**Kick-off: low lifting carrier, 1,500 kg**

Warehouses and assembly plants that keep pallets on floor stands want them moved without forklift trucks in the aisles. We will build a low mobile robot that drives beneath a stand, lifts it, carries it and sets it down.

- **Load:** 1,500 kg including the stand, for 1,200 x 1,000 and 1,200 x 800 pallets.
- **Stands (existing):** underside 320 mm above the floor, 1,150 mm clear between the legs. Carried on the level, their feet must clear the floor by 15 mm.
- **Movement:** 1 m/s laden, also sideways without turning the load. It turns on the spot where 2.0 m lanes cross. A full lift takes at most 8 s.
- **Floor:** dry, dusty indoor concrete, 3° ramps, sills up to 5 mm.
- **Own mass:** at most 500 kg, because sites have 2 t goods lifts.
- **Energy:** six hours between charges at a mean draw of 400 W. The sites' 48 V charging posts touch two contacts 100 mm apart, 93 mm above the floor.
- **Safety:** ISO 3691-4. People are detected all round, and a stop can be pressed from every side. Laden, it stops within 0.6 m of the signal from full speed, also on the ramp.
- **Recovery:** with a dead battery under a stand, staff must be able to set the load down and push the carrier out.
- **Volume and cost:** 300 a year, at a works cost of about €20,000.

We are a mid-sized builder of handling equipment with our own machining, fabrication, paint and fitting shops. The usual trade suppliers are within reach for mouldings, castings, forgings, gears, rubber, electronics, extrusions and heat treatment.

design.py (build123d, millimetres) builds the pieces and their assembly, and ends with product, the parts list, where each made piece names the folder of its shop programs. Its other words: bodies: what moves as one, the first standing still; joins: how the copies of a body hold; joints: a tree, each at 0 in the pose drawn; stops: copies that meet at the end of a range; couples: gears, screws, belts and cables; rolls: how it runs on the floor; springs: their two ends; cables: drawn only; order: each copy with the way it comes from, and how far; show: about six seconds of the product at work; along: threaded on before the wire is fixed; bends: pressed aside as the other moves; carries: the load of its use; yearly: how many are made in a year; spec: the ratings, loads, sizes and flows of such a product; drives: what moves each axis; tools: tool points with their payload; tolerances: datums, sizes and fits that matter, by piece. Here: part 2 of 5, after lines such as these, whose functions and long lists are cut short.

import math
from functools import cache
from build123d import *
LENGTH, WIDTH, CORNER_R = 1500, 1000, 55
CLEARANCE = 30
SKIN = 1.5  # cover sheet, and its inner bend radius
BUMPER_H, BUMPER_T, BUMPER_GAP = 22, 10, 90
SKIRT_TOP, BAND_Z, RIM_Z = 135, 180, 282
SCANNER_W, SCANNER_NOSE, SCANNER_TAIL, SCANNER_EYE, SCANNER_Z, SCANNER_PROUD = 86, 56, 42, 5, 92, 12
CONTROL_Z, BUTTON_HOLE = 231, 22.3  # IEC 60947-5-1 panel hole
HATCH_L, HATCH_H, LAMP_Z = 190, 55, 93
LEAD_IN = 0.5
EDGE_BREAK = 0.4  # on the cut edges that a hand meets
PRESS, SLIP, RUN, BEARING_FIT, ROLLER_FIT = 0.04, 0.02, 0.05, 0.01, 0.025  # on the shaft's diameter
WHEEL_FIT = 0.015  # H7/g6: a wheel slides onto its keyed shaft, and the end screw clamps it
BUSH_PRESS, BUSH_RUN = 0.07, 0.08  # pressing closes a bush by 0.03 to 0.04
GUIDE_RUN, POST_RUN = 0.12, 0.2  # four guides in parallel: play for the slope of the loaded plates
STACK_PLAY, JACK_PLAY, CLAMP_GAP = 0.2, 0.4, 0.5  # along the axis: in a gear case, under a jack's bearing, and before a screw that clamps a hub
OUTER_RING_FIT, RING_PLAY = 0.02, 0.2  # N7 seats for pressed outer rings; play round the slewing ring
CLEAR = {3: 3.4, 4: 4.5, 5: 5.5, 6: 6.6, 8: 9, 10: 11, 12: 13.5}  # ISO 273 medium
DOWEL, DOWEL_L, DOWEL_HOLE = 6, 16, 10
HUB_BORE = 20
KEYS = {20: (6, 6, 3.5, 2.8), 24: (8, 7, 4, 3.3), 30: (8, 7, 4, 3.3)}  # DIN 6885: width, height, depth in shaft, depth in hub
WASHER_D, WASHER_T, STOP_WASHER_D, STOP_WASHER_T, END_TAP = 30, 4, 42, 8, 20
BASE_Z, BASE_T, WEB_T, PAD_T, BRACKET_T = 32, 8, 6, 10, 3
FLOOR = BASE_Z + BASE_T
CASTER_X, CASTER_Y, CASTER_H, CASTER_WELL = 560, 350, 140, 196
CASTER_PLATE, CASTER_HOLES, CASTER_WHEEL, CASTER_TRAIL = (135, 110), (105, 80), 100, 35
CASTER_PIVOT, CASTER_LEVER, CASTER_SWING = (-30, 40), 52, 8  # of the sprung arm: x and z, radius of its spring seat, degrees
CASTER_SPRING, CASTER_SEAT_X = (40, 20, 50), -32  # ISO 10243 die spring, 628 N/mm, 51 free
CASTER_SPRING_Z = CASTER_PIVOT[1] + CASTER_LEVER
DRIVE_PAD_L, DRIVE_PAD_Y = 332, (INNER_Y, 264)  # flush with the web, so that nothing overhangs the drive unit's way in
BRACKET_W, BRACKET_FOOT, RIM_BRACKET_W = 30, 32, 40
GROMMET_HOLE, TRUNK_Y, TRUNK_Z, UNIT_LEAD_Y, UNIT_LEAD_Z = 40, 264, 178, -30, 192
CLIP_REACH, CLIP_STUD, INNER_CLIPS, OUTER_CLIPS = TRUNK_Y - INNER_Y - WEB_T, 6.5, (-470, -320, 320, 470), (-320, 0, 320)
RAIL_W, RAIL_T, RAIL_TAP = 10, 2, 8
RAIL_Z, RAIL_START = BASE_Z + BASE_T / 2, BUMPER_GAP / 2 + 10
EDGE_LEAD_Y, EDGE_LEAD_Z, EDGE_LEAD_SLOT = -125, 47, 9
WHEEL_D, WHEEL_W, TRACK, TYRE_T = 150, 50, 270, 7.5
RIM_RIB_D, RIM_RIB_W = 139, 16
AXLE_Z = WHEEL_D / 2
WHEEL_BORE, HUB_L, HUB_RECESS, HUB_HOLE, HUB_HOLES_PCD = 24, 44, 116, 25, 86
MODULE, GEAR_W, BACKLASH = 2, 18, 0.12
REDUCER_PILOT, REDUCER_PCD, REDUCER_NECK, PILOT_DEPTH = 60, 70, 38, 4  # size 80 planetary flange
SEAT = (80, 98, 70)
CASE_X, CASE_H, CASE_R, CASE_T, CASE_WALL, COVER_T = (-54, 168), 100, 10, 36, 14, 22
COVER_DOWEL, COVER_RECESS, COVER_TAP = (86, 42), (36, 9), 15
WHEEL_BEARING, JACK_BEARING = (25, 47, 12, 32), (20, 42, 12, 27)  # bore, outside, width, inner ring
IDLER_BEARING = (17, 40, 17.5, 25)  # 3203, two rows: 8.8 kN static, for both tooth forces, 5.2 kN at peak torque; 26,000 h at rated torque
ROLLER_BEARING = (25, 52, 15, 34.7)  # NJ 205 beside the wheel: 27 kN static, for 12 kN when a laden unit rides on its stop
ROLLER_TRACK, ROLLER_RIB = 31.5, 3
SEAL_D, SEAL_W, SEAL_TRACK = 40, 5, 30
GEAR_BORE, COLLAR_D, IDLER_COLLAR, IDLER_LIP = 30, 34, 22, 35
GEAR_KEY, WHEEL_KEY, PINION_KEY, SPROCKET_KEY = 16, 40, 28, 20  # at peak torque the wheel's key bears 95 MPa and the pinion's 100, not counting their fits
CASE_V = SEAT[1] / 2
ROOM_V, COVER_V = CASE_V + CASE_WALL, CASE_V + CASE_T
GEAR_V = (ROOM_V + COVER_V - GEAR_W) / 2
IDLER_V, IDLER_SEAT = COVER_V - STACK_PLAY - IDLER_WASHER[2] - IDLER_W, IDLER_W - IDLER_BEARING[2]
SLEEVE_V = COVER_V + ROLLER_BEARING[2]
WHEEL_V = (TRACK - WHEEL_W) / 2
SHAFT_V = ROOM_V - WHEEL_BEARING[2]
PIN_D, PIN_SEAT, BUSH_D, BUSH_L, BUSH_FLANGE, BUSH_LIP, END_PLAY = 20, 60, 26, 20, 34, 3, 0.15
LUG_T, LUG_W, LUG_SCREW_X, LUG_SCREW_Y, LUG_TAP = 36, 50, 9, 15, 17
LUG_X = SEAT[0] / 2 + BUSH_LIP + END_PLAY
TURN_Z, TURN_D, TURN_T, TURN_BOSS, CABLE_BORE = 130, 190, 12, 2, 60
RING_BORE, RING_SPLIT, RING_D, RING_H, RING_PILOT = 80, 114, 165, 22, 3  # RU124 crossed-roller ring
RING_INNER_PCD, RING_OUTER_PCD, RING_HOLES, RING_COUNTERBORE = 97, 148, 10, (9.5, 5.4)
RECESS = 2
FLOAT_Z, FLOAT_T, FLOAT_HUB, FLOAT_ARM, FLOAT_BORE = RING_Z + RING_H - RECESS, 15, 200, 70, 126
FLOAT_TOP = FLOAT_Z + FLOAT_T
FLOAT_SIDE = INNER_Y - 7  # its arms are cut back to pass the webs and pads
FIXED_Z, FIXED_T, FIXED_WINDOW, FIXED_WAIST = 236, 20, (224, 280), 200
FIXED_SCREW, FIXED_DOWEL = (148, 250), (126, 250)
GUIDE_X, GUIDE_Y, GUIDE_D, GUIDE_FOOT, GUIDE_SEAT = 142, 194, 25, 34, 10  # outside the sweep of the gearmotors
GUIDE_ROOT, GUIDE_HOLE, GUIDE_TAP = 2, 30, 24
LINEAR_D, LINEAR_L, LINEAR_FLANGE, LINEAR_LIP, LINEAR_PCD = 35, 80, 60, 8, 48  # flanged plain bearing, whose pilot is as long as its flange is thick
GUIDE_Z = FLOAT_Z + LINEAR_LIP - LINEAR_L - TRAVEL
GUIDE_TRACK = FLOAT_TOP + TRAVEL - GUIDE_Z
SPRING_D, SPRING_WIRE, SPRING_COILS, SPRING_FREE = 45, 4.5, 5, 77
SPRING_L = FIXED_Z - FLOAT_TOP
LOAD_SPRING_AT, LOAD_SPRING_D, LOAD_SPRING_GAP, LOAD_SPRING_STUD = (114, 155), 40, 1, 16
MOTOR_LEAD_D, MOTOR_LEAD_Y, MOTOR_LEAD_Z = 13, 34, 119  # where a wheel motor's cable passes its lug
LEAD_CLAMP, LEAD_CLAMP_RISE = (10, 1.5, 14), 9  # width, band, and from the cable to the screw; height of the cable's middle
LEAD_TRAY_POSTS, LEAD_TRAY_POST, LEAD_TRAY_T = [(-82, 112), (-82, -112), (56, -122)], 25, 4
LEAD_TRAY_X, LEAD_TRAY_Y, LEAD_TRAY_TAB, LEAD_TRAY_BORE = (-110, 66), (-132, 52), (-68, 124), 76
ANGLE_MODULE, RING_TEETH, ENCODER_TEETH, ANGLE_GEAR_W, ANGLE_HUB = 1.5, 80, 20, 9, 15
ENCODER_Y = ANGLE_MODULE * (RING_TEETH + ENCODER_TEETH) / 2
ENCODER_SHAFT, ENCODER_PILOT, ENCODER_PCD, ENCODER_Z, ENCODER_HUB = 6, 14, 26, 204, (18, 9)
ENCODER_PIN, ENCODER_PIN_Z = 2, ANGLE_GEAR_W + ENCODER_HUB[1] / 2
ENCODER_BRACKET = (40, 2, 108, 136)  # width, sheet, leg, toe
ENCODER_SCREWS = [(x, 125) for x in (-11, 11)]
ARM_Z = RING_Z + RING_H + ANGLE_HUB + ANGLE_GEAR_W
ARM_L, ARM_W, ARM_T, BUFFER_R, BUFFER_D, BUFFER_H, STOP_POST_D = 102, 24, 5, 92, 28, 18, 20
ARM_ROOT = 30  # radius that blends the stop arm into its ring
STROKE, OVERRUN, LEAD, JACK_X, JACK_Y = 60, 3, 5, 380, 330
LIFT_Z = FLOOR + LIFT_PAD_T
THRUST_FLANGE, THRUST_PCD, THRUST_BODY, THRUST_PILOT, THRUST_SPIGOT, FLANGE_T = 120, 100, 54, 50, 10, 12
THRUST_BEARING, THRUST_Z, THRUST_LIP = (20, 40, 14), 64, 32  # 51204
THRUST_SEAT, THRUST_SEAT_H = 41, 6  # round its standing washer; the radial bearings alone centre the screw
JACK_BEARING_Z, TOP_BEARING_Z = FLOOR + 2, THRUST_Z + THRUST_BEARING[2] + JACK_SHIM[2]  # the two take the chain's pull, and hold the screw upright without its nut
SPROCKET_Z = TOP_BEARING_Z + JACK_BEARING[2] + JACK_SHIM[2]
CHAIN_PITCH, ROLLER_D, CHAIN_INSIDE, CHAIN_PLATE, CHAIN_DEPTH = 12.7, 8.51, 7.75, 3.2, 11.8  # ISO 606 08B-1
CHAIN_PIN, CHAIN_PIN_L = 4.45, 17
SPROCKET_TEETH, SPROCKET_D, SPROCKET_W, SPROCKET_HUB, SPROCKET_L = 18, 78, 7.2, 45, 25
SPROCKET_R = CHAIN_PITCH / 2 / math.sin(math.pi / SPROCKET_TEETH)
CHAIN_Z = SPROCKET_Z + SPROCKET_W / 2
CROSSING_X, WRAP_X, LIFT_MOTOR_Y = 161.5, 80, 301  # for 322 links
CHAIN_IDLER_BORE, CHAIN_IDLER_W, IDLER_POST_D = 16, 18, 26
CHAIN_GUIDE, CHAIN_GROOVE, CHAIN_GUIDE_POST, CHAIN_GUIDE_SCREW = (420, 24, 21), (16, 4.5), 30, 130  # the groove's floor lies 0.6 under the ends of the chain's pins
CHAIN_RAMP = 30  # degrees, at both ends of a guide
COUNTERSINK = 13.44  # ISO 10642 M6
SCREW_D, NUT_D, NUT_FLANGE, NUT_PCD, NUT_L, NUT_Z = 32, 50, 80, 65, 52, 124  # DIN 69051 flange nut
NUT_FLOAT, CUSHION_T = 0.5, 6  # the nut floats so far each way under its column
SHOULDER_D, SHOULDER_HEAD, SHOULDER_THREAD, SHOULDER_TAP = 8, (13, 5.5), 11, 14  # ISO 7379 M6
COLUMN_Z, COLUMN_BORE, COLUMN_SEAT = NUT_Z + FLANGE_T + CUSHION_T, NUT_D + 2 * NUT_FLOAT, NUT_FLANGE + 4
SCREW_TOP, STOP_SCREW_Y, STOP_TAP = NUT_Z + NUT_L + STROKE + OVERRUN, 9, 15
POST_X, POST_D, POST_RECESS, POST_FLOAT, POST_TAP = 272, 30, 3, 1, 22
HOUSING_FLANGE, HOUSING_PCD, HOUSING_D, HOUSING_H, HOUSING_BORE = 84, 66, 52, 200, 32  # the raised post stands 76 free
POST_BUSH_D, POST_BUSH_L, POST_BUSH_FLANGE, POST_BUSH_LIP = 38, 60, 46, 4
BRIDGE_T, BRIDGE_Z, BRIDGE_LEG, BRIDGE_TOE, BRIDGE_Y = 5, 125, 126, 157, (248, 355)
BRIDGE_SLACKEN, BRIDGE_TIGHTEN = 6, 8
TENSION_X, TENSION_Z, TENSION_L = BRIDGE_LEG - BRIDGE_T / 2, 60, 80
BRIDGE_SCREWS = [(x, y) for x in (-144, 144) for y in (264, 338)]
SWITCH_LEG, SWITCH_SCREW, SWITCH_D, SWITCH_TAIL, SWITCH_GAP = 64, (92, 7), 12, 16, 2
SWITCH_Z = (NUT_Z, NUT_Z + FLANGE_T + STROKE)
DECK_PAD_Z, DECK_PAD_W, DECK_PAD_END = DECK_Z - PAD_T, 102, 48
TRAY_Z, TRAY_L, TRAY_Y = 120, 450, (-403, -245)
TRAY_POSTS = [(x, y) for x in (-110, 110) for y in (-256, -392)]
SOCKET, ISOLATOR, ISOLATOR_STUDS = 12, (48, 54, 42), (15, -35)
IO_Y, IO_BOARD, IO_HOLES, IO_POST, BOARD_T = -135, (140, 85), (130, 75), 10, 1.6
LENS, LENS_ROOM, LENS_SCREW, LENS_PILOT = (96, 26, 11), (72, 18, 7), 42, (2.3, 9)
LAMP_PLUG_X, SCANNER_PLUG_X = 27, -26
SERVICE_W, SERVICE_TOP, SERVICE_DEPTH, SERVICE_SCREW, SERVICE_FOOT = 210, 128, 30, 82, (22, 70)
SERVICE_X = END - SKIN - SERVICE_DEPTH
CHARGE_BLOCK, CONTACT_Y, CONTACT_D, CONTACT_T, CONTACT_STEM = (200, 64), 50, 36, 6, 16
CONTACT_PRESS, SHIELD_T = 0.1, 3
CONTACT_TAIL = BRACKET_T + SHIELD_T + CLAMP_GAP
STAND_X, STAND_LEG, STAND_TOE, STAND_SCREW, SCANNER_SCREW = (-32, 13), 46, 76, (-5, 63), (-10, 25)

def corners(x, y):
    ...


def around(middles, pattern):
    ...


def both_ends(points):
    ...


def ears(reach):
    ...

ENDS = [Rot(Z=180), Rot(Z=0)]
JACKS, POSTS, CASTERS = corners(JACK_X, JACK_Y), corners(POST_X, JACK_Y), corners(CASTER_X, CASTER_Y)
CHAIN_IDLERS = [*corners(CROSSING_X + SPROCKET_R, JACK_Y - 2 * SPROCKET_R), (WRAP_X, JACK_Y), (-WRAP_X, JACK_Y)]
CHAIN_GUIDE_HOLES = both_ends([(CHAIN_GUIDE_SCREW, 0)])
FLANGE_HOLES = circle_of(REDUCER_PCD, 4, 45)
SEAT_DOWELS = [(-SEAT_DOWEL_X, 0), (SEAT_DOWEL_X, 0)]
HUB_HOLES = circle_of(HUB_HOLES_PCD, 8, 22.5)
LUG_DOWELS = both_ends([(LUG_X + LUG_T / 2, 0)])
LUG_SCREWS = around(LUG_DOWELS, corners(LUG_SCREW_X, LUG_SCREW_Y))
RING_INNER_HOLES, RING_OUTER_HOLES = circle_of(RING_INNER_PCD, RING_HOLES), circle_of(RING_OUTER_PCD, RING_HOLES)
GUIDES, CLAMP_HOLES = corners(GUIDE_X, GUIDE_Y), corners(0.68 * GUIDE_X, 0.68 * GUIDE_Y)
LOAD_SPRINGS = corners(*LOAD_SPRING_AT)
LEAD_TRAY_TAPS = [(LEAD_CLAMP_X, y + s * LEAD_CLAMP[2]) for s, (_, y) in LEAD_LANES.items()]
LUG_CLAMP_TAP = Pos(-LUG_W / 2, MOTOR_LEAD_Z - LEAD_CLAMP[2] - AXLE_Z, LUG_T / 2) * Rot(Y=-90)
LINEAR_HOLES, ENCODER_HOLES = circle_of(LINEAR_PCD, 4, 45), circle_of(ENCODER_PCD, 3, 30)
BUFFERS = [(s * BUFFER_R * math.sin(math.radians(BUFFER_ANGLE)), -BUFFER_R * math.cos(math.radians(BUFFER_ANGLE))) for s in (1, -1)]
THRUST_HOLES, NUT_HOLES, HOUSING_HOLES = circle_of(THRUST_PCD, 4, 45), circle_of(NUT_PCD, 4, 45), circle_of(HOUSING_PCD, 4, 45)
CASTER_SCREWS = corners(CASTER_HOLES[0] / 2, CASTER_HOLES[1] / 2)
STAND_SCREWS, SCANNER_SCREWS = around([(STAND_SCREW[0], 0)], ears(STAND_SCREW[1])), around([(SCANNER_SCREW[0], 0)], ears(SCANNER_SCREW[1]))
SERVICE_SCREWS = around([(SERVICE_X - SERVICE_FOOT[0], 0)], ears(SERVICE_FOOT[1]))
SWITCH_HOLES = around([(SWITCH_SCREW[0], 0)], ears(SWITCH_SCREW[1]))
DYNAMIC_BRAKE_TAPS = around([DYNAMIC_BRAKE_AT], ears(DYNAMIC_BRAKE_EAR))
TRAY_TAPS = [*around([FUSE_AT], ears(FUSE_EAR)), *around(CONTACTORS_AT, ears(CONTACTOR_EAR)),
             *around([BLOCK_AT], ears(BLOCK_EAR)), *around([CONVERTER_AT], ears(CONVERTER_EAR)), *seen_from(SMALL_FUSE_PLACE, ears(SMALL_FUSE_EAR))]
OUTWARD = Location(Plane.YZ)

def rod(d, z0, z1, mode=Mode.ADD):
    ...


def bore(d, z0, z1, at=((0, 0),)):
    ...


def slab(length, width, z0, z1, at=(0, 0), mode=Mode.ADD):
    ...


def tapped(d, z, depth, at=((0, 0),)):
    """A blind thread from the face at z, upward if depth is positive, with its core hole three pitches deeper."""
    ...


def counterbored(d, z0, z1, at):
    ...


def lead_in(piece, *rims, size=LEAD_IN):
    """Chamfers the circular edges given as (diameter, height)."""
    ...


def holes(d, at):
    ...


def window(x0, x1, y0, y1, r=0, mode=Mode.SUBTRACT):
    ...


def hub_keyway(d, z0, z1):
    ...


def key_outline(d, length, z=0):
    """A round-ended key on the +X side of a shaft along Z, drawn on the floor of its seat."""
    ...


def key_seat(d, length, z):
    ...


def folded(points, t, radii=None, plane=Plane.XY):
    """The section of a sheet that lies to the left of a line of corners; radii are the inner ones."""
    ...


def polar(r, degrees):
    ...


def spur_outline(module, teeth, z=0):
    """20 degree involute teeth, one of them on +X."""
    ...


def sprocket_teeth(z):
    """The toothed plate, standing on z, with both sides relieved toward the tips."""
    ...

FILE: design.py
def make_idler_pin():
    """Pressed into the case up to its collar at z = 0; its long end also locates the cover."""
    d, top = IDLER_BEARING[0], CASE_T - CASE_WALL + COVER_T - 1
    with BuildPart() as pin:
        rod(d + PRESS, 1 - CASE_WALL, 0)
        rod(IDLER_COLLAR, 0, IDLER_V - ROOM_V + IDLER_SEAT)
        rod(d - BEARING_FIT, 0, top)
        lead_in(pin, (d + PRESS, 1 - CASE_WALL), (d - BEARING_FIT, top))
    return pin.part


def make_wheel_shaft():
    """z is the distance from the middle of the drive unit. The end screw clamps hub, seal sleeve and roller bearing against the gear's seat."""
    journal, tight, hub = WHEEL_BEARING[0] + BEARING_FIT, ROLLER_BEARING[0] + ROLLER_FIT, WHEEL_BORE - WHEEL_FIT
    step, tip = WHEEL_V - CLAMP_GAP, WHEEL_V + HUB_L - CLAMP_GAP
    with BuildPart() as shaft:
        rod(journal, SHAFT_V, ROOM_V)
        rod(COLLAR_D, ROOM_V, GEAR_V)
        rod(GEAR_BORE + PRESS, GEAR_V, COVER_V)
        rod(tight, COVER_V, step - 2 * LEAD_IN)
        with Locations((0, 0, step - LEAD_IN)):
            Cone(tight / 2, hub / 2, 2 * LEAD_IN)
        rod(hub, step, tip)
        lead_in(shaft, (journal, SHAFT_V), (GEAR_BORE + PRESS, COVER_V), (hub, tip))
        tapped(8, tip, -END_TAP)
        key_seat(GEAR_BORE, GEAR_KEY, GEAR_V + GEAR_W / 2)
        key_seat(WHEEL_BORE, WHEEL_KEY, WHEEL_V + HUB_L / 2)
    return shaft.part


def make_seal_sleeve():
    """The hardened track of the lip seal. It goes on after the roller bearing's inner ring, and the rollers pass over it."""
    length = WHEEL_V - SLEEVE_V
    with BuildPart() as sleeve:
        rod(SEAL_TRACK, 0, length)
        bore(ROLLER_BEARING[0], 0, length)
        lead_in(sleeve, (SEAL_TRACK, length), size=2 * LEAD_IN)
        lead_in(sleeve, (ROLLER_BEARING[0], 0))
    return sleeve.part


def wheel_rim(mode):
    """The knurled rib keys the tread against creeping round and walking off."""
    rod(WHEEL_D - 2 * TYRE_T, 0, WHEEL_W, mode)
    rod(RIM_RIB_D, (WHEEL_W - RIM_RIB_W) / 2, (WHEEL_W + RIM_RIB_W) / 2, mode)


def make_wheel_hub():
    """Its lightening holes take a puller."""
    with BuildPart() as hub:
        wheel_rim(Mode.ADD)
        bore(HUB_RECESS, HUB_L, WHEEL_W)
        bore(WHEEL_BORE, 0, HUB_L)
        lead_in(hub, (WHEEL_BORE, 0), (HUB_RECESS, WHEEL_W))
        bore(HUB_HOLE, 0, HUB_L, HUB_HOLES)
        hub_keyway(WHEEL_BORE, 0, HUB_L)
    return hub.part


def make_tyre():
    with BuildPart() as tyre:
        rod(WHEEL_D, 0, WHEEL_W)
        fillet(tyre.edges().filter_by(GeomType.CIRCLE), 4)
        wheel_rim(Mode.SUBTRACT)
    return tyre.part


def washer(d, hole, t):
    with BuildPart() as piece:
        rod(d, 0, t)
        bore(hole, 0, t)
    return piece.part


def make_end_washer():
    return washer(WASHER_D, CLEAR[8], WASHER_T)


def make_droop_washer():
    return washer(STOP_WASHER_D, CLEAR[8], STOP_WASHER_T)


def make_stop_washer():
    """Its two screws keep it from turning, should a nut ever overrun onto it."""
    with BuildPart() as piece:
        rod(STOP_WASHER_D, 0, STOP_WASHER_T)
        bore(CLEAR[6], 0, STOP_WASHER_T, ears(STOP_SCREW_Y))
    return piece.part


# ---------------------------------------------------------------- rocker, swivel and suspension
def make_motor_seat():
    """Z is the axle and X the rocking pin."""
    with BuildPart() as seat:
        Box(SEAT[0], SEAT[2], SEAT[1])
        chamfer(seat.edges(), EDGE_BREAK)
        bore(PIN_D, -SEAT[0] / 2, SEAT[0] / 2, [OUTWARD])
        chamfer(seat.edges().filter_by(GeomType.CIRCLE), LEAD_IN)
        for s in (1, -1):
            tapped(6, s * CASE_V, -s * COVER_TAP, FLANGE_HOLES)
            bore(DOWEL, s * CASE_V, s * (CASE_V - DOWEL_HOLE), SEAT_DOWELS)
    return seat.part


def make_rocking_pin():
    reach = LUG_X + BUSH_L
    with BuildPart() as pin:
        rod(PIN_D - BUSH_RUN, -reach, reach)
        rod(PIN_D + PRESS, -PIN_SEAT / 2, PIN_SEAT / 2)
        lead_in(pin, (PIN_D - BUSH_RUN, -reach), (PIN_D - BUSH_RUN, reach), size=2 * LEAD_IN)
    return pin.part


def flanged_bush(inside, outside, length, flange, lip):
    """The flange stands on z = 0, the sleeve hangs below."""
    with BuildPart() as bush:
        rod(outside + BUSH_PRESS, -length, 0)
        rod(flange, 0, lip)
        bore(inside, -length, lip)
        lead_in(bush, (outside + BUSH_PRESS, -length), (inside, lip))
    return bush.part


def make_rocker_bush():
    return flanged_bush(PIN_D, BUSH_D, BUSH_L, BUSH_FLANGE, BUSH_LIP)


def make_lug():
    """Z is the rocking pin; the face toward the seat is z = 0.
    One lug takes a unit's whole pull, 161 Nm on its foot at peak torque; two rows of M8 at 15 kN keep the foot shut to 380 Nm."""
    top = TURN_Z - AXLE_Z
    with BuildPart() as lug:
        with BuildSketch():
            Circle(LUG_W / 2)
            window(-LUG_W / 2, LUG_W / 2, 0, top, mode=Mode.ADD)
            holes(BUSH_D, [(0, 0)])
        extrude(amount=LUG_T)
        lead_in(lug, (BUSH_D, 0))
        on_top = Pos(0, top, LUG_T / 2) * Rot(X=-90)
        tapped(8, 0, -LUG_TAP, [on_top * Pos(*at) for at in corners(LUG_SCREW_Y, LUG_SCREW_X)])
        bore(DOWEL, 0, -DOWEL_HOLE, [on_top])
        tapped(5, 0, -DOWEL_HOLE, [LUG_CLAMP_TAP])
    return lug.part


def make_turning_plate():
    face = TURN_T + TURN_BOSS
    with BuildPart() as plate:
        rod(TURN_D, 0, TURN_T)
        rod(RING_SPLIT - 1, TURN_T, face)
        rod(RING_BORE - SLIP, face, face + RING_PILOT)
        bore(CABLE_BORE, 0, face + RING_PILOT)
        lead_in(plate, (RING_BORE - SLIP, face + RING_PILOT))
        lead_in(plate, (CABLE_BORE, 0), size=3)
        counterbored(8, 0, face, LUG_SCREWS)
        bore(DOWEL, 0, face, LUG_DOWELS)
        bore(5, 0, face, RING_INNER_HOLES)
    return plate.part


def make_swivel_gear():
    top = ANGLE_HUB + ANGLE_GEAR_W
    with BuildPart() as gear:
        extrude(spur_outline(ANGLE_MODULE, RING_TEETH, ANGLE_HUB), amount=ANGLE_GEAR_W, dir=(0, 0, 1))
        rod(RING_SPLIT - 2, 0, ANGLE_HUB)
        rod(RING_BORE - SLIP, -RING_PILOT, 0)
        bore(CABLE_BORE, -RING_PILOT, top)
        lead_in(gear, (RING_BORE - SLIP, -RING_PILOT), (CABLE_BORE, -RING_PILOT))
        bore(CLEAR[5], 0, top, RING_INNER_HOLES)
    return gear.part


def make_stop_arm():
    with BuildPart() as arm:
        with BuildSketch() as outline:
            Circle(RING_SPLIT / 2 - 1)
            window(-ARM_W / 2, ARM_W / 2, -ARM_L, 0, 3, Mode.ADD)
            fillet(outline.vertices().sort_by_distance((0, -RING_SPLIT / 2))[:2], ARM_ROOT)
            holes(CABLE_BORE + 10, [(0, 0)])
            holes(CLEAR[5], RING_INNER_HOLES)
        extrude(amount=ARM_T)
    return arm.part


def make_stop_post():
    with BuildPart() as post:
        rod(STOP_POST_D, 0, BUFFER_H)
        bore(CLEAR[8], 0, BUFFER_H)
        lead_in(post, (STOP_POST_D, 0), (STOP_POST_D, BUFFER_H))
    return post.part


def make_encoder_pinion():
    """A spring pin through its hub and the encoder's shaft drives it and holds it up."""
    top = ANGLE_GEAR_W + ENCODER_HUB[1]
    with BuildPart() as pinion:
        extrude(spur_outline(ANGLE_MODULE, ENCODER_TEETH), amount=ANGLE_GEAR_W, dir=(0, 0, 1))
        rod(ENCODER_HUB[0], ANGLE_GEAR_W, top)
        bore(ENCODER_SHAFT, 0, top)
        lead_in(pinion, (ENCODER_SHAFT, top))
        bore(ENCODER_PIN, -ENCODER_HUB[0], ENCODER_HUB[0], [Pos(Z=ENCODER_PIN_Z) * OUTWARD])
    return pinion.part


def make_encoder_bracket():
    width, t, leg, toe = ENCODER_BRACKET
    rise = ENCODER_Z - FLOAT_TOP - t
    with BuildPart() as bracket:
        extrude(folded([(ENCODER_Y - 18, rise), (leg, rise), (leg, 0), (toe, 0)], t, plane=Plane.YZ), amount=width / 2, both=True)
        bore(ENCODER_PILOT, rise, rise + t, [(0, ENCODER_Y)])
        bore(CLEAR[3], rise, rise + t, around([(0, ENCODER_Y)], ENCODER_HOLES))
        with BuildSketch():
            with Locations(*ENCODER_SCREWS):
                SlotCenterToCenter(3, CLEAR[5], rotation=90)  # sets the backlash
        extrude(amount=t, mode=Mode.SUBTRACT)
    return bracket.part


def make_floating_plate():
    with BuildPart() as plate:
        with BuildSketch():
            Circle(FLOAT_HUB / 2)
            for s in (1, -1):
                SlotCenterToCenter(2 * math.hypot(GUIDE_X, GUIDE_Y), FLOAT_ARM, rotation=s * math.degrees(math.atan2(GUIDE_Y, GUIDE_X)))
            window(-FLOAT_HUB / 2, FLOAT_HUB / 2, 0, ENCODER_BRACKET[3] + 2, mode=Mode.ADD)
            Rectangle(LENGTH, 2 * FLOAT_SIDE, mode=Mode.INTERSECT)
            holes(FLOAT_BORE, [(0, 0)])
            holes(GUIDE_HOLE, GUIDES)
            holes(CLEAR[10], CLAMP_HOLES)  # hold it on the mill
        extrude(amount=FLOAT_T)
        bore(RING_D + RING_PLAY, 0, RECESS)
        bore(LINEAR_D, 0, LINEAR_LIP + STACK_PLAY, GUIDES)
        lead_in(plate, (RING_D + RING_PLAY, 0), (LINEAR_D, 0))
        bore(5, 0, FLOAT_T, RING_OUTER_HOLES + around(GUIDES, LINEAR_HOLES) + ENCODER_SCREWS)
        bore(6, 0, FLOAT_T, LEAD_TRAY_POSTS)
        bore(8, 0, FLOAT_T, BUFFERS)
    return plate.part


def make_fixed_plate():
    with BuildPart() as plate:
        with BuildSketch():
            RectangleRounded(DRIVE_PAD_L, 2 * DRIVE_PAD_Y[1], 8)
            RectangleRounded(*FIXED_WINDOW, 25, mode=Mode.SUBTRACT)
            with Locations(*ears(FIXED_WAIST + FIXED_WINDOW[1] / 2)):
                RectangleRounded(*FIXED_WINDOW, 25, mode=Mode.SUBTRACT)
        extrude(amount=FIXED_T)
        bore(GUIDE_FOOT, 0, GUIDE_SEAT, GUIDES)
        lead_in(plate, (GUIDE_FOOT, 0))
        bore(CLEAR[12], 0, FIXED_T, GUIDES)
        bore(CLEAR[10], 0, FIXED_T, corners(*FIXED_SCREW))
        bore(8, 0, FIXED_T, LOAD_SPRINGS)
        bore(DOWEL, 0, FIXED_T, both_ends([FIXED_DOWEL]))
    return plate.part


def make_spring_shaft():
    """At peak torque its rounded, hardened shoulder bears 139 Nm, 92 MPa or 160 with the notch.
    Its pressed foot bears 173 Nm, and an M12 of class 10.9 at 55 kN keeps it shut to 265."""
    top, track = FIXED_Z + GUIDE_SEAT - GUIDE_Z, GUIDE_D - GUIDE_RUN
    with BuildPart() as shaft:
        rod(track, 0, GUIDE_TRACK)
        rod(GUIDE_FOOT + PRESS, GUIDE_TRACK, top)
        fillet(shaft.edges().filter_by(GeomType.CIRCLE).group_by(SortBy.RADIUS)[0].sort_by(Axis.Z)[-1], GUIDE_ROOT)
        lead_in(shaft, (track, 0), (GUIDE_FOOT + PRESS, top))
        tapped(8, 0, END_TAP)
        tapped(12, top, -GUIDE_TAP)
    return shaft.part


def make_spring():
    """12.6 N/mm, drawn as the room that its coils take."""
    return washer(SPRING_D, SPRING_D - 2 * SPRING_WIRE, SPRING_L)


def make_cable_tray():
    """Carries the loop of the two motor cables above the stop arm."""
    with BuildPart() as tray:
        with BuildSketch() as outline:
            (x0, x1), (y0, y1), (x2, y2) = LEAD_TRAY_X, LEAD_TRAY_Y, LEAD_TRAY_TAB
            Polygon((x0, y0), (x1, y0), (x1, y1), (x2, y1), (x2, y2), (x0, y2), align=None)
            fillet(outline.vertices().sort_by_distance((x0, y0))[0], 25)
            fillet([v for v in outline.vertices() if v.X > x2 - 1 or v.Y > y1], 8)
            holes(LEAD_TRAY_BORE, [(0, 0)])
            holes(CLEAR[6], LEAD_TRAY_POSTS)
            holes(5, LEAD_TRAY_TAPS)
        extrude(amount=LEAD_TRAY_T)
    return tray.part


# ---------------------------------------------------------------- lift
def make_thrust_housing():
    """Stands on its pad at z = 0."""
    shoulder, seat = JACK_BEARING_Z + JACK_BEARING[2] - LIFT_Z, THRUST_Z - LIFT_Z
    top = TOP_BEARING_Z + JACK_BEARING[2] - LIFT_Z
    with BuildPart() as housing:
        rod(THRUST_PILOT, -THRUST_SPIGOT, 0)
        rod(THRUST_FLANGE, 0, FLANGE_T)
        rod(THRUST_BODY, FLANGE_T, top)
        bore(JACK_BEARING[1] - OUTER_RING_FIT, -THRUST_SPIGOT, shoulder)
        bore(THRUST_LIP, shoulder, seat)
        bore(THRUST_SEAT, seat, top)
        bore(JACK_BEARING[1], seat + THRUST_SEAT_H, top)  # the upper radial bearing floats in it
        lead_in(housing, (THRUST_PILOT, -THRUST_SPIGOT), (JACK_BEARING[1] - OUTER_RING_FIT, -THRUST_SPIGOT), (JACK_BEARING[1], top))
        bore(CLEAR[8], 0, FLANGE_T, THRUST_HOLES)
    return housing.part


def make_sprocket():
    with BuildPart() as sprocket:
        add(sprocket_teeth(SPROCKET_L - SPROCKET_W))
        rod(SPROCKET_HUB, 0, SPROCKET_L)
        bore(HUB_BORE, 0, SPROCKET_L)
        lead_in(sprocket, (HUB_BORE, 0), (HUB_BORE, SPROCKET_L))
        hub_keyway(HUB_BORE, 0, SPROCKET_L)
    return sprocket.part


def make_lift_column():
    length = DECK_PAD_Z - COLUMN_Z
    with BuildPart() as column:
        rod(NUT_FLANGE, 0, length)
        bore(COLUMN_BORE, 0, length)
        lead_in(column, (COLUMN_BORE, 0), (COLUMN_BORE, length), (NUT_FLANGE, 0), (NUT_FLANGE, length))
        tapped(6, 0, SHOULDER_TAP, NUT_HOLES)
        tapped(8, length, -END_TAP, NUT_HOLES)
    return column.part

def make_nut_cushion():
    """70 Shore A, between a ball nut's flange and its column: it carries 3.9 kN at 1.5 MPa, and gives sideways at 0.55 kN/mm.
    In a laden stop at 2.8 m/s2 the deck moves 0.27 on its posts, which take 1 kN each; a nut takes 0.13 kN, at its flange."""
    with BuildPart() as cushion:
        with BuildSketch():
            Circle(NUT_FLANGE / 2)
            Circle(COLUMN_BORE / 2 + NUT_FLOAT, mode=Mode.SUBTRACT)
            with PolarLocations(0, 2, 45, 180):
                SlotCenterToCenter(NUT_PCD, CLEAR[8], mode=Mode.SUBTRACT)
        extrude(amount=CUSHION_T)
    return cushion.part


def make_guide_housing():
    with BuildPart() as housing:
        rod(HOUSING_FLANGE, 0, FLANGE_T)
        rod(HOUSING_D, FLANGE_T, HOUSING_H)
        bore(HOUSING_BORE, 0, HOUSING_H)
        bore(POST_BUSH_D, HOUSING_H - POST_BUSH_L - 1, HOUSING_H)
        lead_in(housing, (POST_BUSH_D, HOUSING_H), (HOUSING_BORE, 0))
        bore(CLEAR[8], 0, FLANGE_T, HOUSING_HOLES)
    return housing.part


def make_post_bush():
    return flanged_bush(POST_D, POST_BUSH_D, POST_BUSH_L, POST_BUSH_FLANGE, POST_BUSH_LIP)


def make_guide_post():
    """Its foot meets the lift pad only if the deck overruns its lowest place."""
    length = DECK_PAD_Z + POST_RECESS - LIFT_Z - OVERRUN
    with BuildPart() as post:
        rod(POST_D - POST_RUN, 0, length)
        lead_in(post, (POST_D - POST_RUN, 0), (POST_D - POST_RUN, length), size=2 * LEAD_IN)
        tapped(10, length, -POST_TAP)
    return post.part


def make_idler_post():
    shoulder = CHAIN_Z - CHAIN_IDLER_W / 2 - FLOOR
    top = shoulder + CHAIN_IDLER_W
    with BuildPart() as post:
        rod(IDLER_POST_D, 0, shoulder)
        rod(CHAIN_IDLER_BORE - SLIP, shoulder, top)
        bore(CLEAR[8], 0, top)
        lead_in(post, (IDLER_POST_D, 0), (CHAIN_IDLER_BORE - SLIP, top))
    return post.part


def chain_guide_section():
    (_, width, height), (groove, depth) = CHAIN_GUIDE, CHAIN_GROOVE
    half = [(width / 2, 0), (width / 2, height), (groove / 2, height), (groove / 2, height - depth)]
    return [*half, *[(-y, z) for y, z in reversed(half)]]


def make_chain_guide():
    """A long run of the chain lies in its groove, level with the sprockets; the pins' ends run onto it over a ramp."""
    floor = CHAIN_GUIDE[2] - CHAIN_GROOVE[1]
    with BuildPart() as guide:
        with BuildSketch(Plane.YZ):
            Polygon(*chain_guide_section(), align=None)
        extrude(amount=CHAIN_GUIDE[0] / 2, both=True)
        for end in ENDS:
            split(bisect_by=Plane(end * Pos(CHAIN_GUIDE[0] / 2, 0) * Rot(Y=CHAIN_RAMP)), keep=Keep.BOTTOM)
        with Locations(*[(x, y, floor) for x, y in CHAIN_GUIDE_HOLES]):
            CounterSinkHole(CLEAR[6] / 2, COUNTERSINK / 2, counter_sink_angle=90)
    return guide.part


def hat(leg, toe, height, t, plane):
    """A bridge with its feet turned out."""
    return folded([(-toe, 0), (t - leg, 0), (t - leg, height - t), (leg - t, height - t), (leg - t, 0), (toe, 0)], t, plane=plane)


def make_motor_bridge():
    """Two screws in the outer web push it along the slots in its feet. These take up 27 mm of chain, more than the two pitches by which it is shortened."""
    height = BRIDGE_Z - FLOOR
    with BuildPart() as bridge:
        extrude(hat(BRIDGE_LEG, BRIDGE_TOE, height, BRIDGE_T, Plane.XZ.offset(-BRIDGE_Y[0])), amount=BRIDGE_Y[1] - BRIDGE_Y[0], dir=(0, 1, 0))
        bore(REDUCER_PILOT + 0.3, 0, height, [(0, LIFT_MOTOR_Y)])
        bore(CLEAR[6], 0, height, around([(0, LIFT_MOTOR_Y)], FLANGE_HOLES))
        bore(4, 0, height, DYNAMIC_BRAKE_TAPS)
        with BuildSketch():
            with Locations(*around(BRIDGE_SCREWS, [(0, (BRIDGE_TIGHTEN - BRIDGE_SLACKEN) / 2)])):
                SlotCenterToCenter(BRIDGE_TIGHTEN + BRIDGE_SLACKEN, CLEAR[8], rotation=90)
        extrude(amount=BRIDGE_T, mode=Mode.SUBTRACT)
    return bridge.part


def make_switch_bracket():
    with BuildPart() as bracket:
        section = folded([(SWITCH_LEG, SWITCH_Z[1] - FLOOR + 15), (SWITCH_LEG, 0), (SWITCH_SCREW[0] + 9, 0)], BRIDGE_T, plane=Plane.XZ)
        extrude(section, amount=BRACKET_W / 2, both=True)
        bore(CLEAR[6], 0, BRIDGE_T, SWITCH_HOLES)
        bore(SWITCH_D + 0.5, 0, BRIDGE_T, [Pos(SWITCH_LEG, 0, z - FLOOR) * OUTWARD for z in SWITCH_Z])
    return bracket.part


# ---------------------------------------------------------------- carriers of the electrics
def make_scanner_stand():
    height = SCANNER_Z - FLOOR
    with BuildPart() as stand:
        extrude(hat(STAND_LEG, STAND_TOE, height, BRACKET_T, Plane.YZ.offset(STAND_X[0])), amount=STAND_X[1] - STAND_X[0], dir=(1, 0, 0))
        bore(CLEAR[6], 0, BRACKET_T, STAND_SCREWS)
        bore(CLEAR[5], 0, height, SCANNER_SCREWS)
    return stand.part


def make_service_bracket():
    """Carries isolator, service socket, brake release and hatch at the control end, the charge contacts at the other."""
    on_face = [Pos(0, y, LAMP_Z - FLOOR) * OUTWARD for y in (0, -CONTACT_Y, CONTACT_Y, -SERVICE_SCREW, SERVICE_SCREW)]
    with BuildPart() as bracket:
        section = folded([(-BRACKET_FOOT, 0), (0, 0), (0, SERVICE_TOP - FLOOR)], BRACKET_T, plane=Plane.XZ)
        extrude(section, amount=SERVICE_W / 2, both=True)
        bore(CLEAR[6], 0, BRACKET_T, [(x - SERVICE_X, y) for x, y in SERVICE_SCREWS])
        bore(BUTTON_HOLE, -BRACKET_T, 0, on_face[:3])
        bore(CLEAR[5], -BRACKET_T, 0, on_face[3:])
    return bracket.part


def make_charge_block():
    contacts = both_ends([(CONTACT_Y, 0)])
    with BuildPart() as block:
        slab(*CHARGE_BLOCK, 0, SERVICE_DEPTH)
        bore(CONTACT_STEM, 0, SERVICE_DEPTH, contacts)
        bore(CONTACT_D + 0.5, SERVICE_DEPTH - CONTACT_T, SERVICE_DEPTH, contacts)
        tapped(5, 0, COVER_TAP, both_ends([(SERVICE_SCREW, 0)]))
    return block.part


def make_charge_contact():
    """Its washer bears on the stem, so that the lead's lug is clamped on metal alone."""
    with BuildPart() as contact:
        rod(CONTACT_STEM + CONTACT_PRESS, -CONTACT_TAIL, SERVICE_DEPTH)
        rod(CONTACT_D, SERVICE_DEPTH - CONTACT_T, SERVICE_DEPTH)
        lead_in(contact, (CONTACT_STEM + CONTACT_PRESS, -CONTACT_TAIL), (CONTACT_D, SERVICE_DEPTH))
        tapped(8, -CONTACT_TAIL, END_TAP)
    return contact.part


def make_contact_shield():
    """Insulates the back of the bracket under the lugs of both charge leads."""
    with BuildPart() as shield:
        with BuildSketch():
            RectangleRounded(*CHARGE_BLOCK, 3)
            holes(CONTACT_STEM + 1, both_ends([(CONTACT_Y, 0)]))
            holes(CLEAR[5], both_ends([(SERVICE_SCREW, 0)]))
        extrude(amount=SHIELD_T)
    return shield.part


def make_power_tray():
    with BuildPart() as tray:
        with BuildSketch():
            window(-TRAY_L / 2, TRAY_L / 2, *TRAY_Y, 8, Mode.ADD)
            holes(CLEAR[6], TRAY_POSTS)
            holes(4, TRAY_TAPS)
        extrude(amount=WASHER_T)
    return tray.part


def make_io_board():
    with BuildPart() as board:
        with BuildSketch():
            RectangleRounded(*IO_BOARD, 3)
            holes(3.2, corners(IO_HOLES[0] / 2, IO_HOLES[1] / 2))
        extrude(amount=BOARD_T)
    return board.part


def make_lamp_board():
    with BuildPart() as board:
        with BuildSketch():
            RectangleRounded(*LENS[:2], 2)
            holes(3.2, both_ends([(LENS_SCREW, 0)]))
        extrude(amount=BOARD_T)
    return board.part


# ---------------------------------------------------------------- standard parts
CAP_HEAD = {3: (5.5, 2.5), 4: (7, 3), 5: (8.5, 4), 6: (10, 5), 8: (13, 6), 10: (16, 8), 12: (18, 10)}  # ISO 4762: head, key
BUTTON_HEAD = {3: (5.7, 1.65, 2), 4: (7.6, 2.2, 2.5), 5: (9.5, 2.75, 3), 6: (10.5, 3.3, 4), 8: (14, 4.4, 5), 10: (17.5, 5.5, 6)}  # ISO 7380: head, height, key


def hexagon(across_flats, z):
    with BuildSketch(Plane.XY.offset(z)) as outline:
        RegularPolygon(across_flats / 2, 6, major_radius=False)
    return outline.sketch


@cache
def cap_screw(d, length):
    head, key = CAP_HEAD[d]
    with BuildPart() as screw:
        rod(d, -length, 0)
        rod(head, 0, d)
        extrude(hexagon(key, d), amount=-0.55 * d, mode=Mode.SUBTRACT)
    return screw.part


@cache
def button_screw(d, length):
    head, height, key = BUTTON_HEAD[d]
    with BuildPart() as screw:
        with BuildSketch(Plane.XZ):
            with BuildLine():
                Polyline((0.65 * key, height), (0, height), (0, -length), (d / 2, -length), (d / 2, 0), (head / 2, 0), (head / 2, 0.15 * height))
                RadiusArc((head / 2, 0.15 * height), (0.65 * key, height), -0.6 * head)
            make_face()
        revolve(axis=Axis.Z)
        extrude(hexagon(key, height), amount=-0.6 * height, mode=Mode.SUBTRACT)
    return screw.part


def make_countersunk_screw():
    length, head = 30, (COUNTERSINK - 6) / 2
    with BuildPart() as screw:
        rod(6, -length, 0)
        with Locations((0, 0, -head / 2)):
            Cone(3, COUNTERSINK / 2, head)
        extrude(hexagon(4, 0), amount=-2.5, mode=Mode.SUBTRACT)
    return screw.part


def make_tension_screw():
    with BuildPart() as screw:
        rod(8, -TENSION_L, 0)
        extrude(hexagon(13, 0), amount=5.3)
    return screw.part


def make_tension_nut():
    with BuildPart() as nut:
        extrude(hexagon(13, 0), amount=6.8)
        bore(8, 0, 6.8)
    return nut.part


def make_tapping_screw():
    with BuildPart() as screw:
        rod(2.9, -9.5, 0)
        rod(5.5, 0, 2.4)
        lead_in(screw, (5.5, 2.4), (2.9, -9.5), size=1)
    return screw.part


def make_rim_screw():
    """ISO 7380-2 M5: a button head on a flange."""
    with BuildPart() as screw:
        add(button_screw(5, 8))
        rod(11.8, 0, 1)
    return screw.part


def make_shoulder_screw():
    """Its shoulder seats on the column, and leaves the ball nut's flange free."""
    length = FLANGE_T + CUSHION_T
    with BuildPart() as screw:
        rod(6, -length - SHOULDER_THREAD, -length)
        rod(SHOULDER_D, -length, 0)
        rod(SHOULDER_HEAD[0], 0, SHOULDER_HEAD[1])
        extrude(hexagon(4, SHOULDER_HEAD[1]), amount=-3.3, mode=Mode.SUBTRACT)
    return screw.part


def make_dowel():
    with BuildPart() as dowel:
        rod(DOWEL, 0, DOWEL_L)
        lead_in(dowel, (DOWEL, 0), (DOWEL, DOWEL_L), size=0.6)
    return dowel.part


def key(d, length):
    with BuildPart() as piece:
        extrude(key_outline(d, length), amount=KEYS[d][1])
    return piece.part


def inner_ring(bearing):
    return washer(bearing[3], bearing[0], bearing[2])


def outer_ring(bearing):
    with BuildPart() as ring:
        rod(bearing[1], 0, bearing[2])
        bore(bearing[3] + 0.5, 0, bearing[2])
        for z in (0, bearing[2]):
            bore(bearing[1] - 8, z - 0.3, z + 0.3)
    return ring.part


def make_roller_inner():
    """Its one rib, on z = 0, lies toward the gear, so that the rollers slide on from the wheel's side."""
    with BuildPart() as ring:
        rod(ROLLER_TRACK, 0, ROLLER_BEARING[2])
        rod(ROLLER_BEARING[3], 0, ROLLER_RIB)
        bore(ROLLER_BEARING[0], 0, ROLLER_BEARING[2])
        lead_in(ring, (ROLLER_TRACK, ROLLER_BEARING[2]))
    return ring.part


def make_roller_outer():
    """The caged rollers are drawn as a band."""
    with BuildPart() as ring:
        add(outer_ring(ROLLER_BEARING))
        rod(ROLLER_BEARING[3] + 1, ROLLER_RIB, ROLLER_BEARING[2] - ROLLER_RIB)
        bore(ROLLER_TRACK + RUN, 0, ROLLER_BEARING[2])
    return ring.part


def make_lip_seal():
    with BuildPart() as seal:
        rod(SEAL_D, 0, SEAL_W)
        bore(SEAL_D - 4, 0, SEAL_W - 1.5)
        rod(SEAL_TRACK + 4, 1, SEAL_W)
        bore(SEAL_TRACK, 0, SEAL_W)
    return seal.part


def spacer_post(across_flats, length, d, stud):
    """Hexagon spacer with a stud below and a thread above."""
    with BuildPart() as post:
        extrude(hexagon(across_flats, 0), amount=length)
        rod(d, -stud, 0)
        bore(d, length - 2.4 * d, length)
    return post.part


def grommet(hole, length, wall):
    with BuildPart() as piece:
        rod(hole + 3 * wall, 0, wall)
        rod(hole, -length, 0)
        bore(hole - 2 * wall, -length, wall)
    return piece.part


def make_lead_grommet():
    """Glued into the slot in the skirt."""
    wall, drop = 1.2, EDGE_LEAD_Z - FLOOR
    with BuildPart() as piece:
        for width, z0, z1, mode in ((EDGE_LEAD_SLOT + 3 * wall, 0, wall, Mode.ADD), (EDGE_LEAD_SLOT, -SKIN, 0, Mode.ADD), (EDGE_LEAD_SLOT - 2 * wall, -SKIN, wall, Mode.SUBTRACT)):
            rod(width, z0, z1, mode)
            slab(drop, width, z0, z1, at=(-drop / 2, 0), mode=mode)
    return piece.part


def make_cable_clamp():
    """Its screw stands at the origin, and the cable runs along X on the -Y side of it."""
    width, band, reach = LEAD_CLAMP
    ring = MOTOR_LEAD_D + 2 * band + 1
    with BuildPart() as clamp:
        slab(width, reach + width / 2, 0, band, at=(0, (width / 2 - reach) / 2))
        with Locations(Pos(0, -reach, LEAD_CLAMP_RISE) * OUTWARD):
            rod(ring, -width / 2, width / 2)
            bore(MOTOR_LEAD_D, -width / 2, width / 2)
        bore(CLEAR[5], 0, band)
    return clamp.part


def fine_nut(across_flats, d, height):
    with BuildPart() as nut:
        extrude(hexagon(across_flats, 0), amount=-height)
        bore(d, -height, 0)
    return nut.part


def make_cable_clip():
    """A tie round the harness, on a split, barbed stud that snaps through a web at z = 0."""
    barb, tip, nose, slit = CLIP_STUD + 0.8, 5, 4, 2.5
    with BuildPart() as clip:
        rod(CLIP_STUD - 0.2, -WEB_T, 0)
        with Locations((0, 0, -WEB_T - nose / 2)):
            Cone(tip / 2, barb / 2, nose)
        slab(slit, barb, -WEB_T - nose, 0, mode=Mode.SUBTRACT)
        slab(12, 12, 0, CLIP_REACH - GROMMET_HOLE / 2 + 1)
        with Locations(Pos(Z=CLIP_REACH) * OUTWARD):
            rod(GROMMET_HOLE, -4, 4)
            bore(GROMMET_HOLE - 4, -4, 4)
    return clip.part


# ---------------------------------------------------------------- bought mechanics
def servo_section(side, z):
    with BuildSketch(Plane.XY.offset(z)) as outline:
        Rectangle(side, side)
        chamfer(outline.vertices(), side / 8)
    return outline.sketch


def reducer_flange():
    """Size 80 output flange on z = 0, with its pilot and four M6."""
    slab(80, 80, -16, 0)
    rod(REDUCER_PILOT - RUN, 0, RING_PILOT)
    bore(6, -15, 0, FLANGE_HOLES)


def make_drive_gearmotor():
    with BuildPart() as motor:
        reducer_flange()
        rod(78, -50, -16)  # planetary stage
        slab(80, 80, -65, -50)
        extrude(servo_section(80, -65), amount=-75)  # stator
        extrude(servo_section(78, -140), amount=-35)  # brake
        rod(70, -200, -175)  # encoder
        lead_in(motor, (70, -200), size=4)
        slab(26, 16, -96, -70, at=(0, -47))  # one plug for power, brake and encoder
        bore(25 + RUN, -20, RING_PILOT)
    return motor.part


def output_shaft(shoulder, hub, key_length, fit):
    tip = shoulder + hub - CLAMP_GAP
    with BuildPart() as shaft:
        rod(25, -20, shoulder)
        rod(HUB_BORE + fit, shoulder, tip)
        lead_in(shaft, (HUB_BORE + fit, tip))
        bore(8, tip - END_TAP, tip)
        key_seat(HUB_BORE, key_length, shoulder + hub / 2)
    return shaft.part


def make_lift_gearmotor():
    with BuildPart() as motor:
        reducer_flange()
        slab(76, 76, -84, -16)  # planetary and bevel stages
        with Locations(Pos(Z=-48) * OUTWARD):
            rod(60, 38, 72)
            slab(60, 60, 72, 165)  # stator
            slab(58, 58, 165, 200)  # brake
            rod(54, 200, 222)  # encoder
            slab(14, 20, 156, 180, at=(36, 0))
        bore(25 + RUN, -20, RING_PILOT)
    return motor.part


def make_slewing_inner():
    with BuildPart() as ring:
        rod(RING_SPLIT, 0, RING_H)
        bore(RING_BORE, 0, RING_H)
        bore(CLEAR[5], 0, RING_H, RING_INNER_HOLES)
        bore(RING_COUNTERBORE[0], RING_H - RING_COUNTERBORE[1], RING_H, RING_INNER_HOLES)
    return ring.part


def make_slewing_outer():
    with BuildPart() as ring:
        rod(RING_D, 0, RING_H)
        bore(RING_SPLIT + 0.2, 0, RING_H)
        for z in (0, RING_H):
            bore(RING_SPLIT + 18, z - 0.5, z + 0.5)  # seals
        bore(CLEAR[5], 0, RING_H, RING_OUTER_HOLES)
        bore(RING_COUNTERBORE[0], 0, RING_COUNTERBORE[1], RING_OUTER_HOLES)
    return ring.part


def make_linear_bearing():
    """Hangs below the floating plate: its bronze sleeve takes a quarter of the moment of the wheels' pull, 90 Nm in a laden skid, at 4 MPa."""
    with BuildPart() as bearing:
        rod(LINEAR_FLANGE, -LINEAR_LIP, 0)
        rod(LINEAR_D - SLIP, LINEAR_LIP - LINEAR_L, LINEAR_LIP)
        bore(GUIDE_D, -LINEAR_L, LINEAR_LIP)
        bore(CLEAR[5], -LINEAR_LIP, 0, LINEAR_HOLES)
        bore(9.5, -LINEAR_LIP, -3, LINEAR_HOLES)
    return bearing.part


def make_load_spring():
    """Hangs from the fixed plate at z = 0. It also damps the unit, and cushions its stop."""
    length = SPRING_L - LOAD_SPRING_GAP
    with BuildPart() as spring:
        rod(LOAD_SPRING_D, -length, 0)
        lead_in(spring, (LOAD_SPRING_D, -length), size=2)
        rod(8, 0, LOAD_SPRING_STUD)
    return spring.part


def make_encoder():
    with BuildPart() as encoder:
        rod(36, 0, 28)
        rod(ENCODER_PILOT - 0.3, -2, 0)
        with Locations(Pos(Z=17) * OUTWARD):
            rod(10, 0, 26)
        bore(ENCODER_SHAFT + RUN, -2, 10)
        bore(3, 0, 6, ENCODER_HOLES)
    return encoder.part


def make_encoder_shaft():
    with BuildPart() as shaft:
        rod(ENCODER_SHAFT - SLIP, -20, 10)
        bore(ENCODER_PIN, -ENCODER_SHAFT, ENCODER_SHAFT, [Pos(Z=ARM_Z - ANGLE_GEAR_W + ENCODER_PIN_Z - ENCODER_Z) * OUTWARD])
    return shaft.part


def make_caster_plate():
    with BuildPart() as plate:
        with BuildSketch(Plane.XY.offset(CASTER_H)):
            RectangleRounded(*CASTER_PLATE, 14)
            holes(CLEAR[10], CASTER_SCREWS)
        extrude(amount=-PAD_T)
        rod(92, CASTER_H - 20, CASTER_H - PAD_T)
        bore(30 + RUN, CASTER_H - 20, CASTER_H - 5)
    return plate.part


def make_caster_fork():
    """Carries the arm's pivot, the far seat of its spring, and a stop for each end of its swing."""
    (x, z), (d, _, length), low, high = CASTER_PIVOT, CASTER_SPRING, CASTER_H - 27, CASTER_H - 20 - END_PLAY
    wall, bump = CASTER_SEAT_X - length, (Pos(x, 0, z) * Rot(Y=-CASTER_SWING) * Pos(CASTER_TRAIL - x, 0, CASTER_WHEEL / 2 - z)).position
    with BuildPart() as fork:
        rod(92, low, high)
        rod(30, low, CASTER_H - 5)
        slab(-wall, d + 4, low, high, at=(wall / 2, 0))
        slab(5, d + 4, CASTER_SPRING_Z - d / 2 - 2, high, at=(wall - 2.5, 0))
        for _, y in ears(d / 2 + 4):
            slab(20, 6, z - 10, high, at=(x, y))
        with Locations(Pos(x, 0, z) * Rot(X=90)):
            rod(12, -d / 2 - 7, d / 2 + 7)
        slab(6, d + 4, low - 10, low, at=(CASTER_SEAT_X + 9, 0))
        slab(16, 16, bump.Z + 16, low, at=(bump.X, 0))
    return fork.part


def make_caster_arm():
    """A bell crank between the twin wheels."""
    (x, z), axle, d = CASTER_PIVOT, (CASTER_TRAIL, CASTER_WHEEL / 2), CASTER_SPRING[0]
    with BuildPart() as arm:
        with BuildSketch(Plane.XZ):
            Polygon((x, z - 10), (axle[0], axle[1] - 14), (axle[0], axle[1] + 12), (x + 20, z + 24), (CASTER_SEAT_X + 6, CASTER_SPRING_Z), (CASTER_SEAT_X, CASTER_SPRING_Z),
                    (CASTER_SEAT_X, z + 10), align=None)
            with Locations(axle):
                Circle(16)
            holes(20 + 2 * RUN, [axle])
        extrude(amount=9.8, both=True)
        slab(6, d, CASTER_SPRING_Z - d / 2, CASTER_SPRING_Z + d / 2, at=(CASTER_SEAT_X + 3, 0))
        with Locations(Pos(x, 0, z) * Rot(X=90)):
            rod(20, -d / 2 - 0.8, d / 2 + 0.8)
            bore(12 + RUN, -d, d)
    return arm.part


def make_caster_wheels():
    with BuildPart() as wheels:
        for s in (1, -1):
            rod(CASTER_WHEEL, 10 * s, 40 * s)
        fillet(wheels.edges().filter_by(GeomType.CIRCLE), 3)
        for s in (1, -1):
            bore(70, 36 * s, 40 * s)
        rod(20, -39, 39)
    return wheels.part


def make_ball_screw():
    """z is the height over the floor. Its foot stands out of the bearing, so that the washer there can't load the balls.
    No ball track is drawn."""
    foot, shoulder, top = JACK_BEARING_Z - JACK_PLAY, SPROCKET_Z + SPROCKET_L, SCREW_TOP
    with BuildPart() as screw:
        rod(HUB_BORE - BEARING_FIT, foot, shoulder)
        rod(SCREW_D, shoulder, top)
        lead_in(screw, (HUB_BORE - BEARING_FIT, foot), (SCREW_D, top))
        bore(8, foot, foot + END_TAP)
        bore(6, top - STOP_TAP, top, ears(STOP_SCREW_Y))
        key_seat(HUB_BORE, SPROCKET_KEY, SPROCKET_Z + SPROCKET_L / 2)
    return screw.part


def make_ball_nut():
    with BuildPart() as nut:
        rod(NUT_FLANGE, 0, FLANGE_T)
        rod(NUT_D - RUN, FLANGE_T, NUT_L)
        bore(SCREW_D + 0.1, 0, NUT_L)
        lead_in(nut, (NUT_D - RUN, NUT_L))
        bore(CLEAR[8], 0, FLANGE_T, NUT_HOLES)
    return nut.part


def make_chain_idler():
    with BuildPart() as idler:
        add(sprocket_teeth(-SPROCKET_W / 2))
        rod(SPROCKET_HUB, -6, 6)
        bore(IDLER_POST_D + 0.2, -6, 6)
    return idler.part


# The chain's wheels in the order in which it passes them: 1 inside the loop, -1 outside
CHAIN_WHEELS = [(JACKS[0], 1), (CHAIN_IDLERS[4], 1), ((0, LIFT_MOTOR_Y), -1), (CHAIN_IDLERS[5], 1), (JACKS[1], 1), (CHAIN_IDLERS[1], -1),
                (CHAIN_IDLERS[2], -1), (JACKS[2], 1), (JACKS[3], 1), (CHAIN_IDLERS[3], -1), (CHAIN_IDLERS[0], -1)]


@cache
def chain_runs():
    """The heading of the straight run that leaves each wheel, in degrees, and its length."""
    runs = []
    for (a, sa), (b, sb) in zip(CHAIN_WHEELS, CHAIN_WHEELS[1:] + CHAIN_WHEELS[:1]):
        span, cross = math.dist(a, b), (sa - sb) * SPROCKET_R
        runs.append((math.degrees(math.atan2(b[1] - a[1], b[0] - a[0]) + math.asin(cross / span)), math.sqrt(span ** 2 - cross ** 2)))
    return runs


def on_wheel(k, heading, offset=0):
    (x, y), side = CHAIN_WHEELS[k % len(CHAIN_WHEELS)]
    u, v = polar(SPROCKET_R + side * offset, heading - 90 * side)
    return x + u, y + v


@cache
def chain_rollers():
    """Where the rollers lie, and for each wheel the angle at which one of them sits in a tooth gap."""
    step, runs = 360 / SPROCKET_TEETH, chain_runs()
    wraps = [(side * (runs[k][0] - runs[k - 1][0])) % 360 for k, (_, side) in enumerate(CHAIN_WHEELS)]
    links = round(sum(wraps) / step + sum(length for _, length in runs) / CHAIN_PITCH)
    pitch = sum(length for _, length in runs) / (links - sum(wraps) / step)
    rollers, phases, ahead = [], {}, 0
    for k, (middle, side) in enumerate(CHAIN_WHEELS):
        phases[middle] = runs[k - 1][0] + side * (ahead * step - 90)
        while ahead * step < wraps[k]:
            rollers.append(on_wheel(k, runs[k - 1][0] + side * ahead * step))
            ahead += 1
        ahead -= wraps[k] / step
        while ahead * pitch < runs[k][1] - 1e-6:
            rollers += around([on_wheel(k, runs[k][0])], [polar(ahead * pitch, runs[k][0])])
            ahead += 1
        ahead -= runs[k][1] / pitch
    return rollers, phases


def chain_outline(offset):
    runs = chain_runs()
    with BuildSketch() as outline:
        with BuildLine():
            for k, (_, side) in enumerate(CHAIN_WHEELS):
                TangentArc(on_wheel(k, runs[k - 1][0], offset), on_wheel(k, runs[k][0], offset), tangent=polar(1, runs[k - 1][0]))
                Line(on_wheel(k, runs[k][0], offset), on_wheel(k + 1, runs[k][0], offset))
        make_face()
    return outline.sketch


def make_chain():
    """The link plates are drawn as two bands."""
    with BuildPart() as chain:
        with BuildSketch(Plane.XY.offset(CHAIN_INSIDE / 2), Plane.XY.offset(-CHAIN_INSIDE / 2 - CHAIN_PLATE)):
            add(chain_outline(CHAIN_DEPTH / 2))
            add(chain_outline(-CHAIN_DEPTH / 2), mode=Mode.SUBTRACT)
        extrude(amount=CHAIN_PLATE, dir=(0, 0, 1))
        with Locations(*chain_rollers()[0]):
            Cylinder(ROLLER_D / 2, CHAIN_INSIDE)
            Cylinder(CHAIN_PIN / 2, CHAIN_PIN_L)
    return chain.part


# ---------------------------------------------------------------- bought fittings on the outside
def make_bumper():
    with BuildPart() as bumper:
        with BuildSketch(Plane.XY.offset(CLEARANCE)):
            RectangleRounded(LENGTH + 2 * BUMPER_T, WIDTH + 2 * BUMPER_T, CORNER_R + BUMPER_T)
        extrude(amount=BUMPER_H)
        fillet(bumper.edges().filter_by(Axis.Z, reverse=True), 4)
        for reach, height, z in ((0, BUMPER_H, CLEARANCE + BUMPER_H / 2), (RAIL_T, RAIL_W, RAIL_Z), (RAIL_T + 2, 6.5, RAIL_Z)):
            with BuildSketch(Plane.XY.offset(z)):
                RectangleRounded(LENGTH + 2 * reach, WIDTH + 2 * reach, CORNER_R + reach)
            extrude(amount=height / 2, both=True, mode=Mode.SUBTRACT)
        split(bisect_by=Plane.YZ.offset(BUMPER_GAP / 2))
    return bumper.part


def make_scanner():
    """X points out of the corner."""
    shoulder, top = SKIRT_TOP + SCANNER_PROUD - SCANNER_Z, BAND_Z - 3 - SCANNER_Z
    with BuildPart() as scanner:
        with BuildSketch():
            window(-SCANNER_TAIL, SCANNER_NOSE, -SCANNER_W / 2, SCANNER_W / 2, 8, Mode.ADD)
        extrude(amount=shoulder)
        chamfer(scanner.edges().group_by(Axis.Z)[-1], 4)
        with BuildSketch(Plane.XZ):
            with Locations((SCANNER_EYE, 0)):
                Polygon((0, shoulder), (35, shoulder), (43, top - 10), (43, top - 3), (40, top), (0, top), align=None)
        revolve(axis=Axis((SCANNER_EYE, 0, 0), (0, 0, 1)))
        slab(16, SOCKET, 10, 34, at=(SCANNER_PLUG_X, (SCANNER_W + SOCKET) / 2))  # system plug
        bore(5, 0, 9, SCANNER_SCREWS)
    return scanner.part


def panel_barrel():
    """M22 barrel and plug behind a panel whose outside is z = 0."""
    rod(22, -14, 0)
    rod(18, -24, -14)


def make_stop_button():
    with BuildPart() as button:
        panel_barrel()
        rod(30, 0, 11)
        rod(25, 11, 21)
        rod(40, 21, 32)
        fillet(button.edges().filter_by(GeomType.CIRCLE).sort_by(Axis.Z)[-1], 5)
        lead_in(button, (40, 21), size=2)
        bore(18, 31, 32)
    return button.part


def make_button_bezel():
    with BuildPart() as bezel:
        panel_barrel()
        rod(30, 0, 13)
        lead_in(bezel, (30, 13), size=1.5)
        bore(26, 8, 13)
    return bezel.part


def make_button_cap():
    with BuildPart() as cap:
        rod(26, 8, 19)
        fillet(cap.edges().sort_by(Axis.Z)[-1], 2.5)
    return cap.part


def make_key_switch():
    with BuildPart() as switch:
        panel_barrel()
        rod(27, 0, 4)
        lead_in(switch, (27, 4), size=1)
        bore(11, -6, 4)
    return switch.part


def make_key_barrel():
    with BuildPart() as barrel:
        rod(11, -6, 4)
        slab(1.5, 7, 0, 4, mode=Mode.SUBTRACT)
    return barrel.part


def make_antenna():
    with BuildPart() as antenna:
        panel_barrel()
        rod(32, 0, 22)
        fillet(antenna.edges().sort_by(Axis.Z)[-1], 4)
    return antenna.part
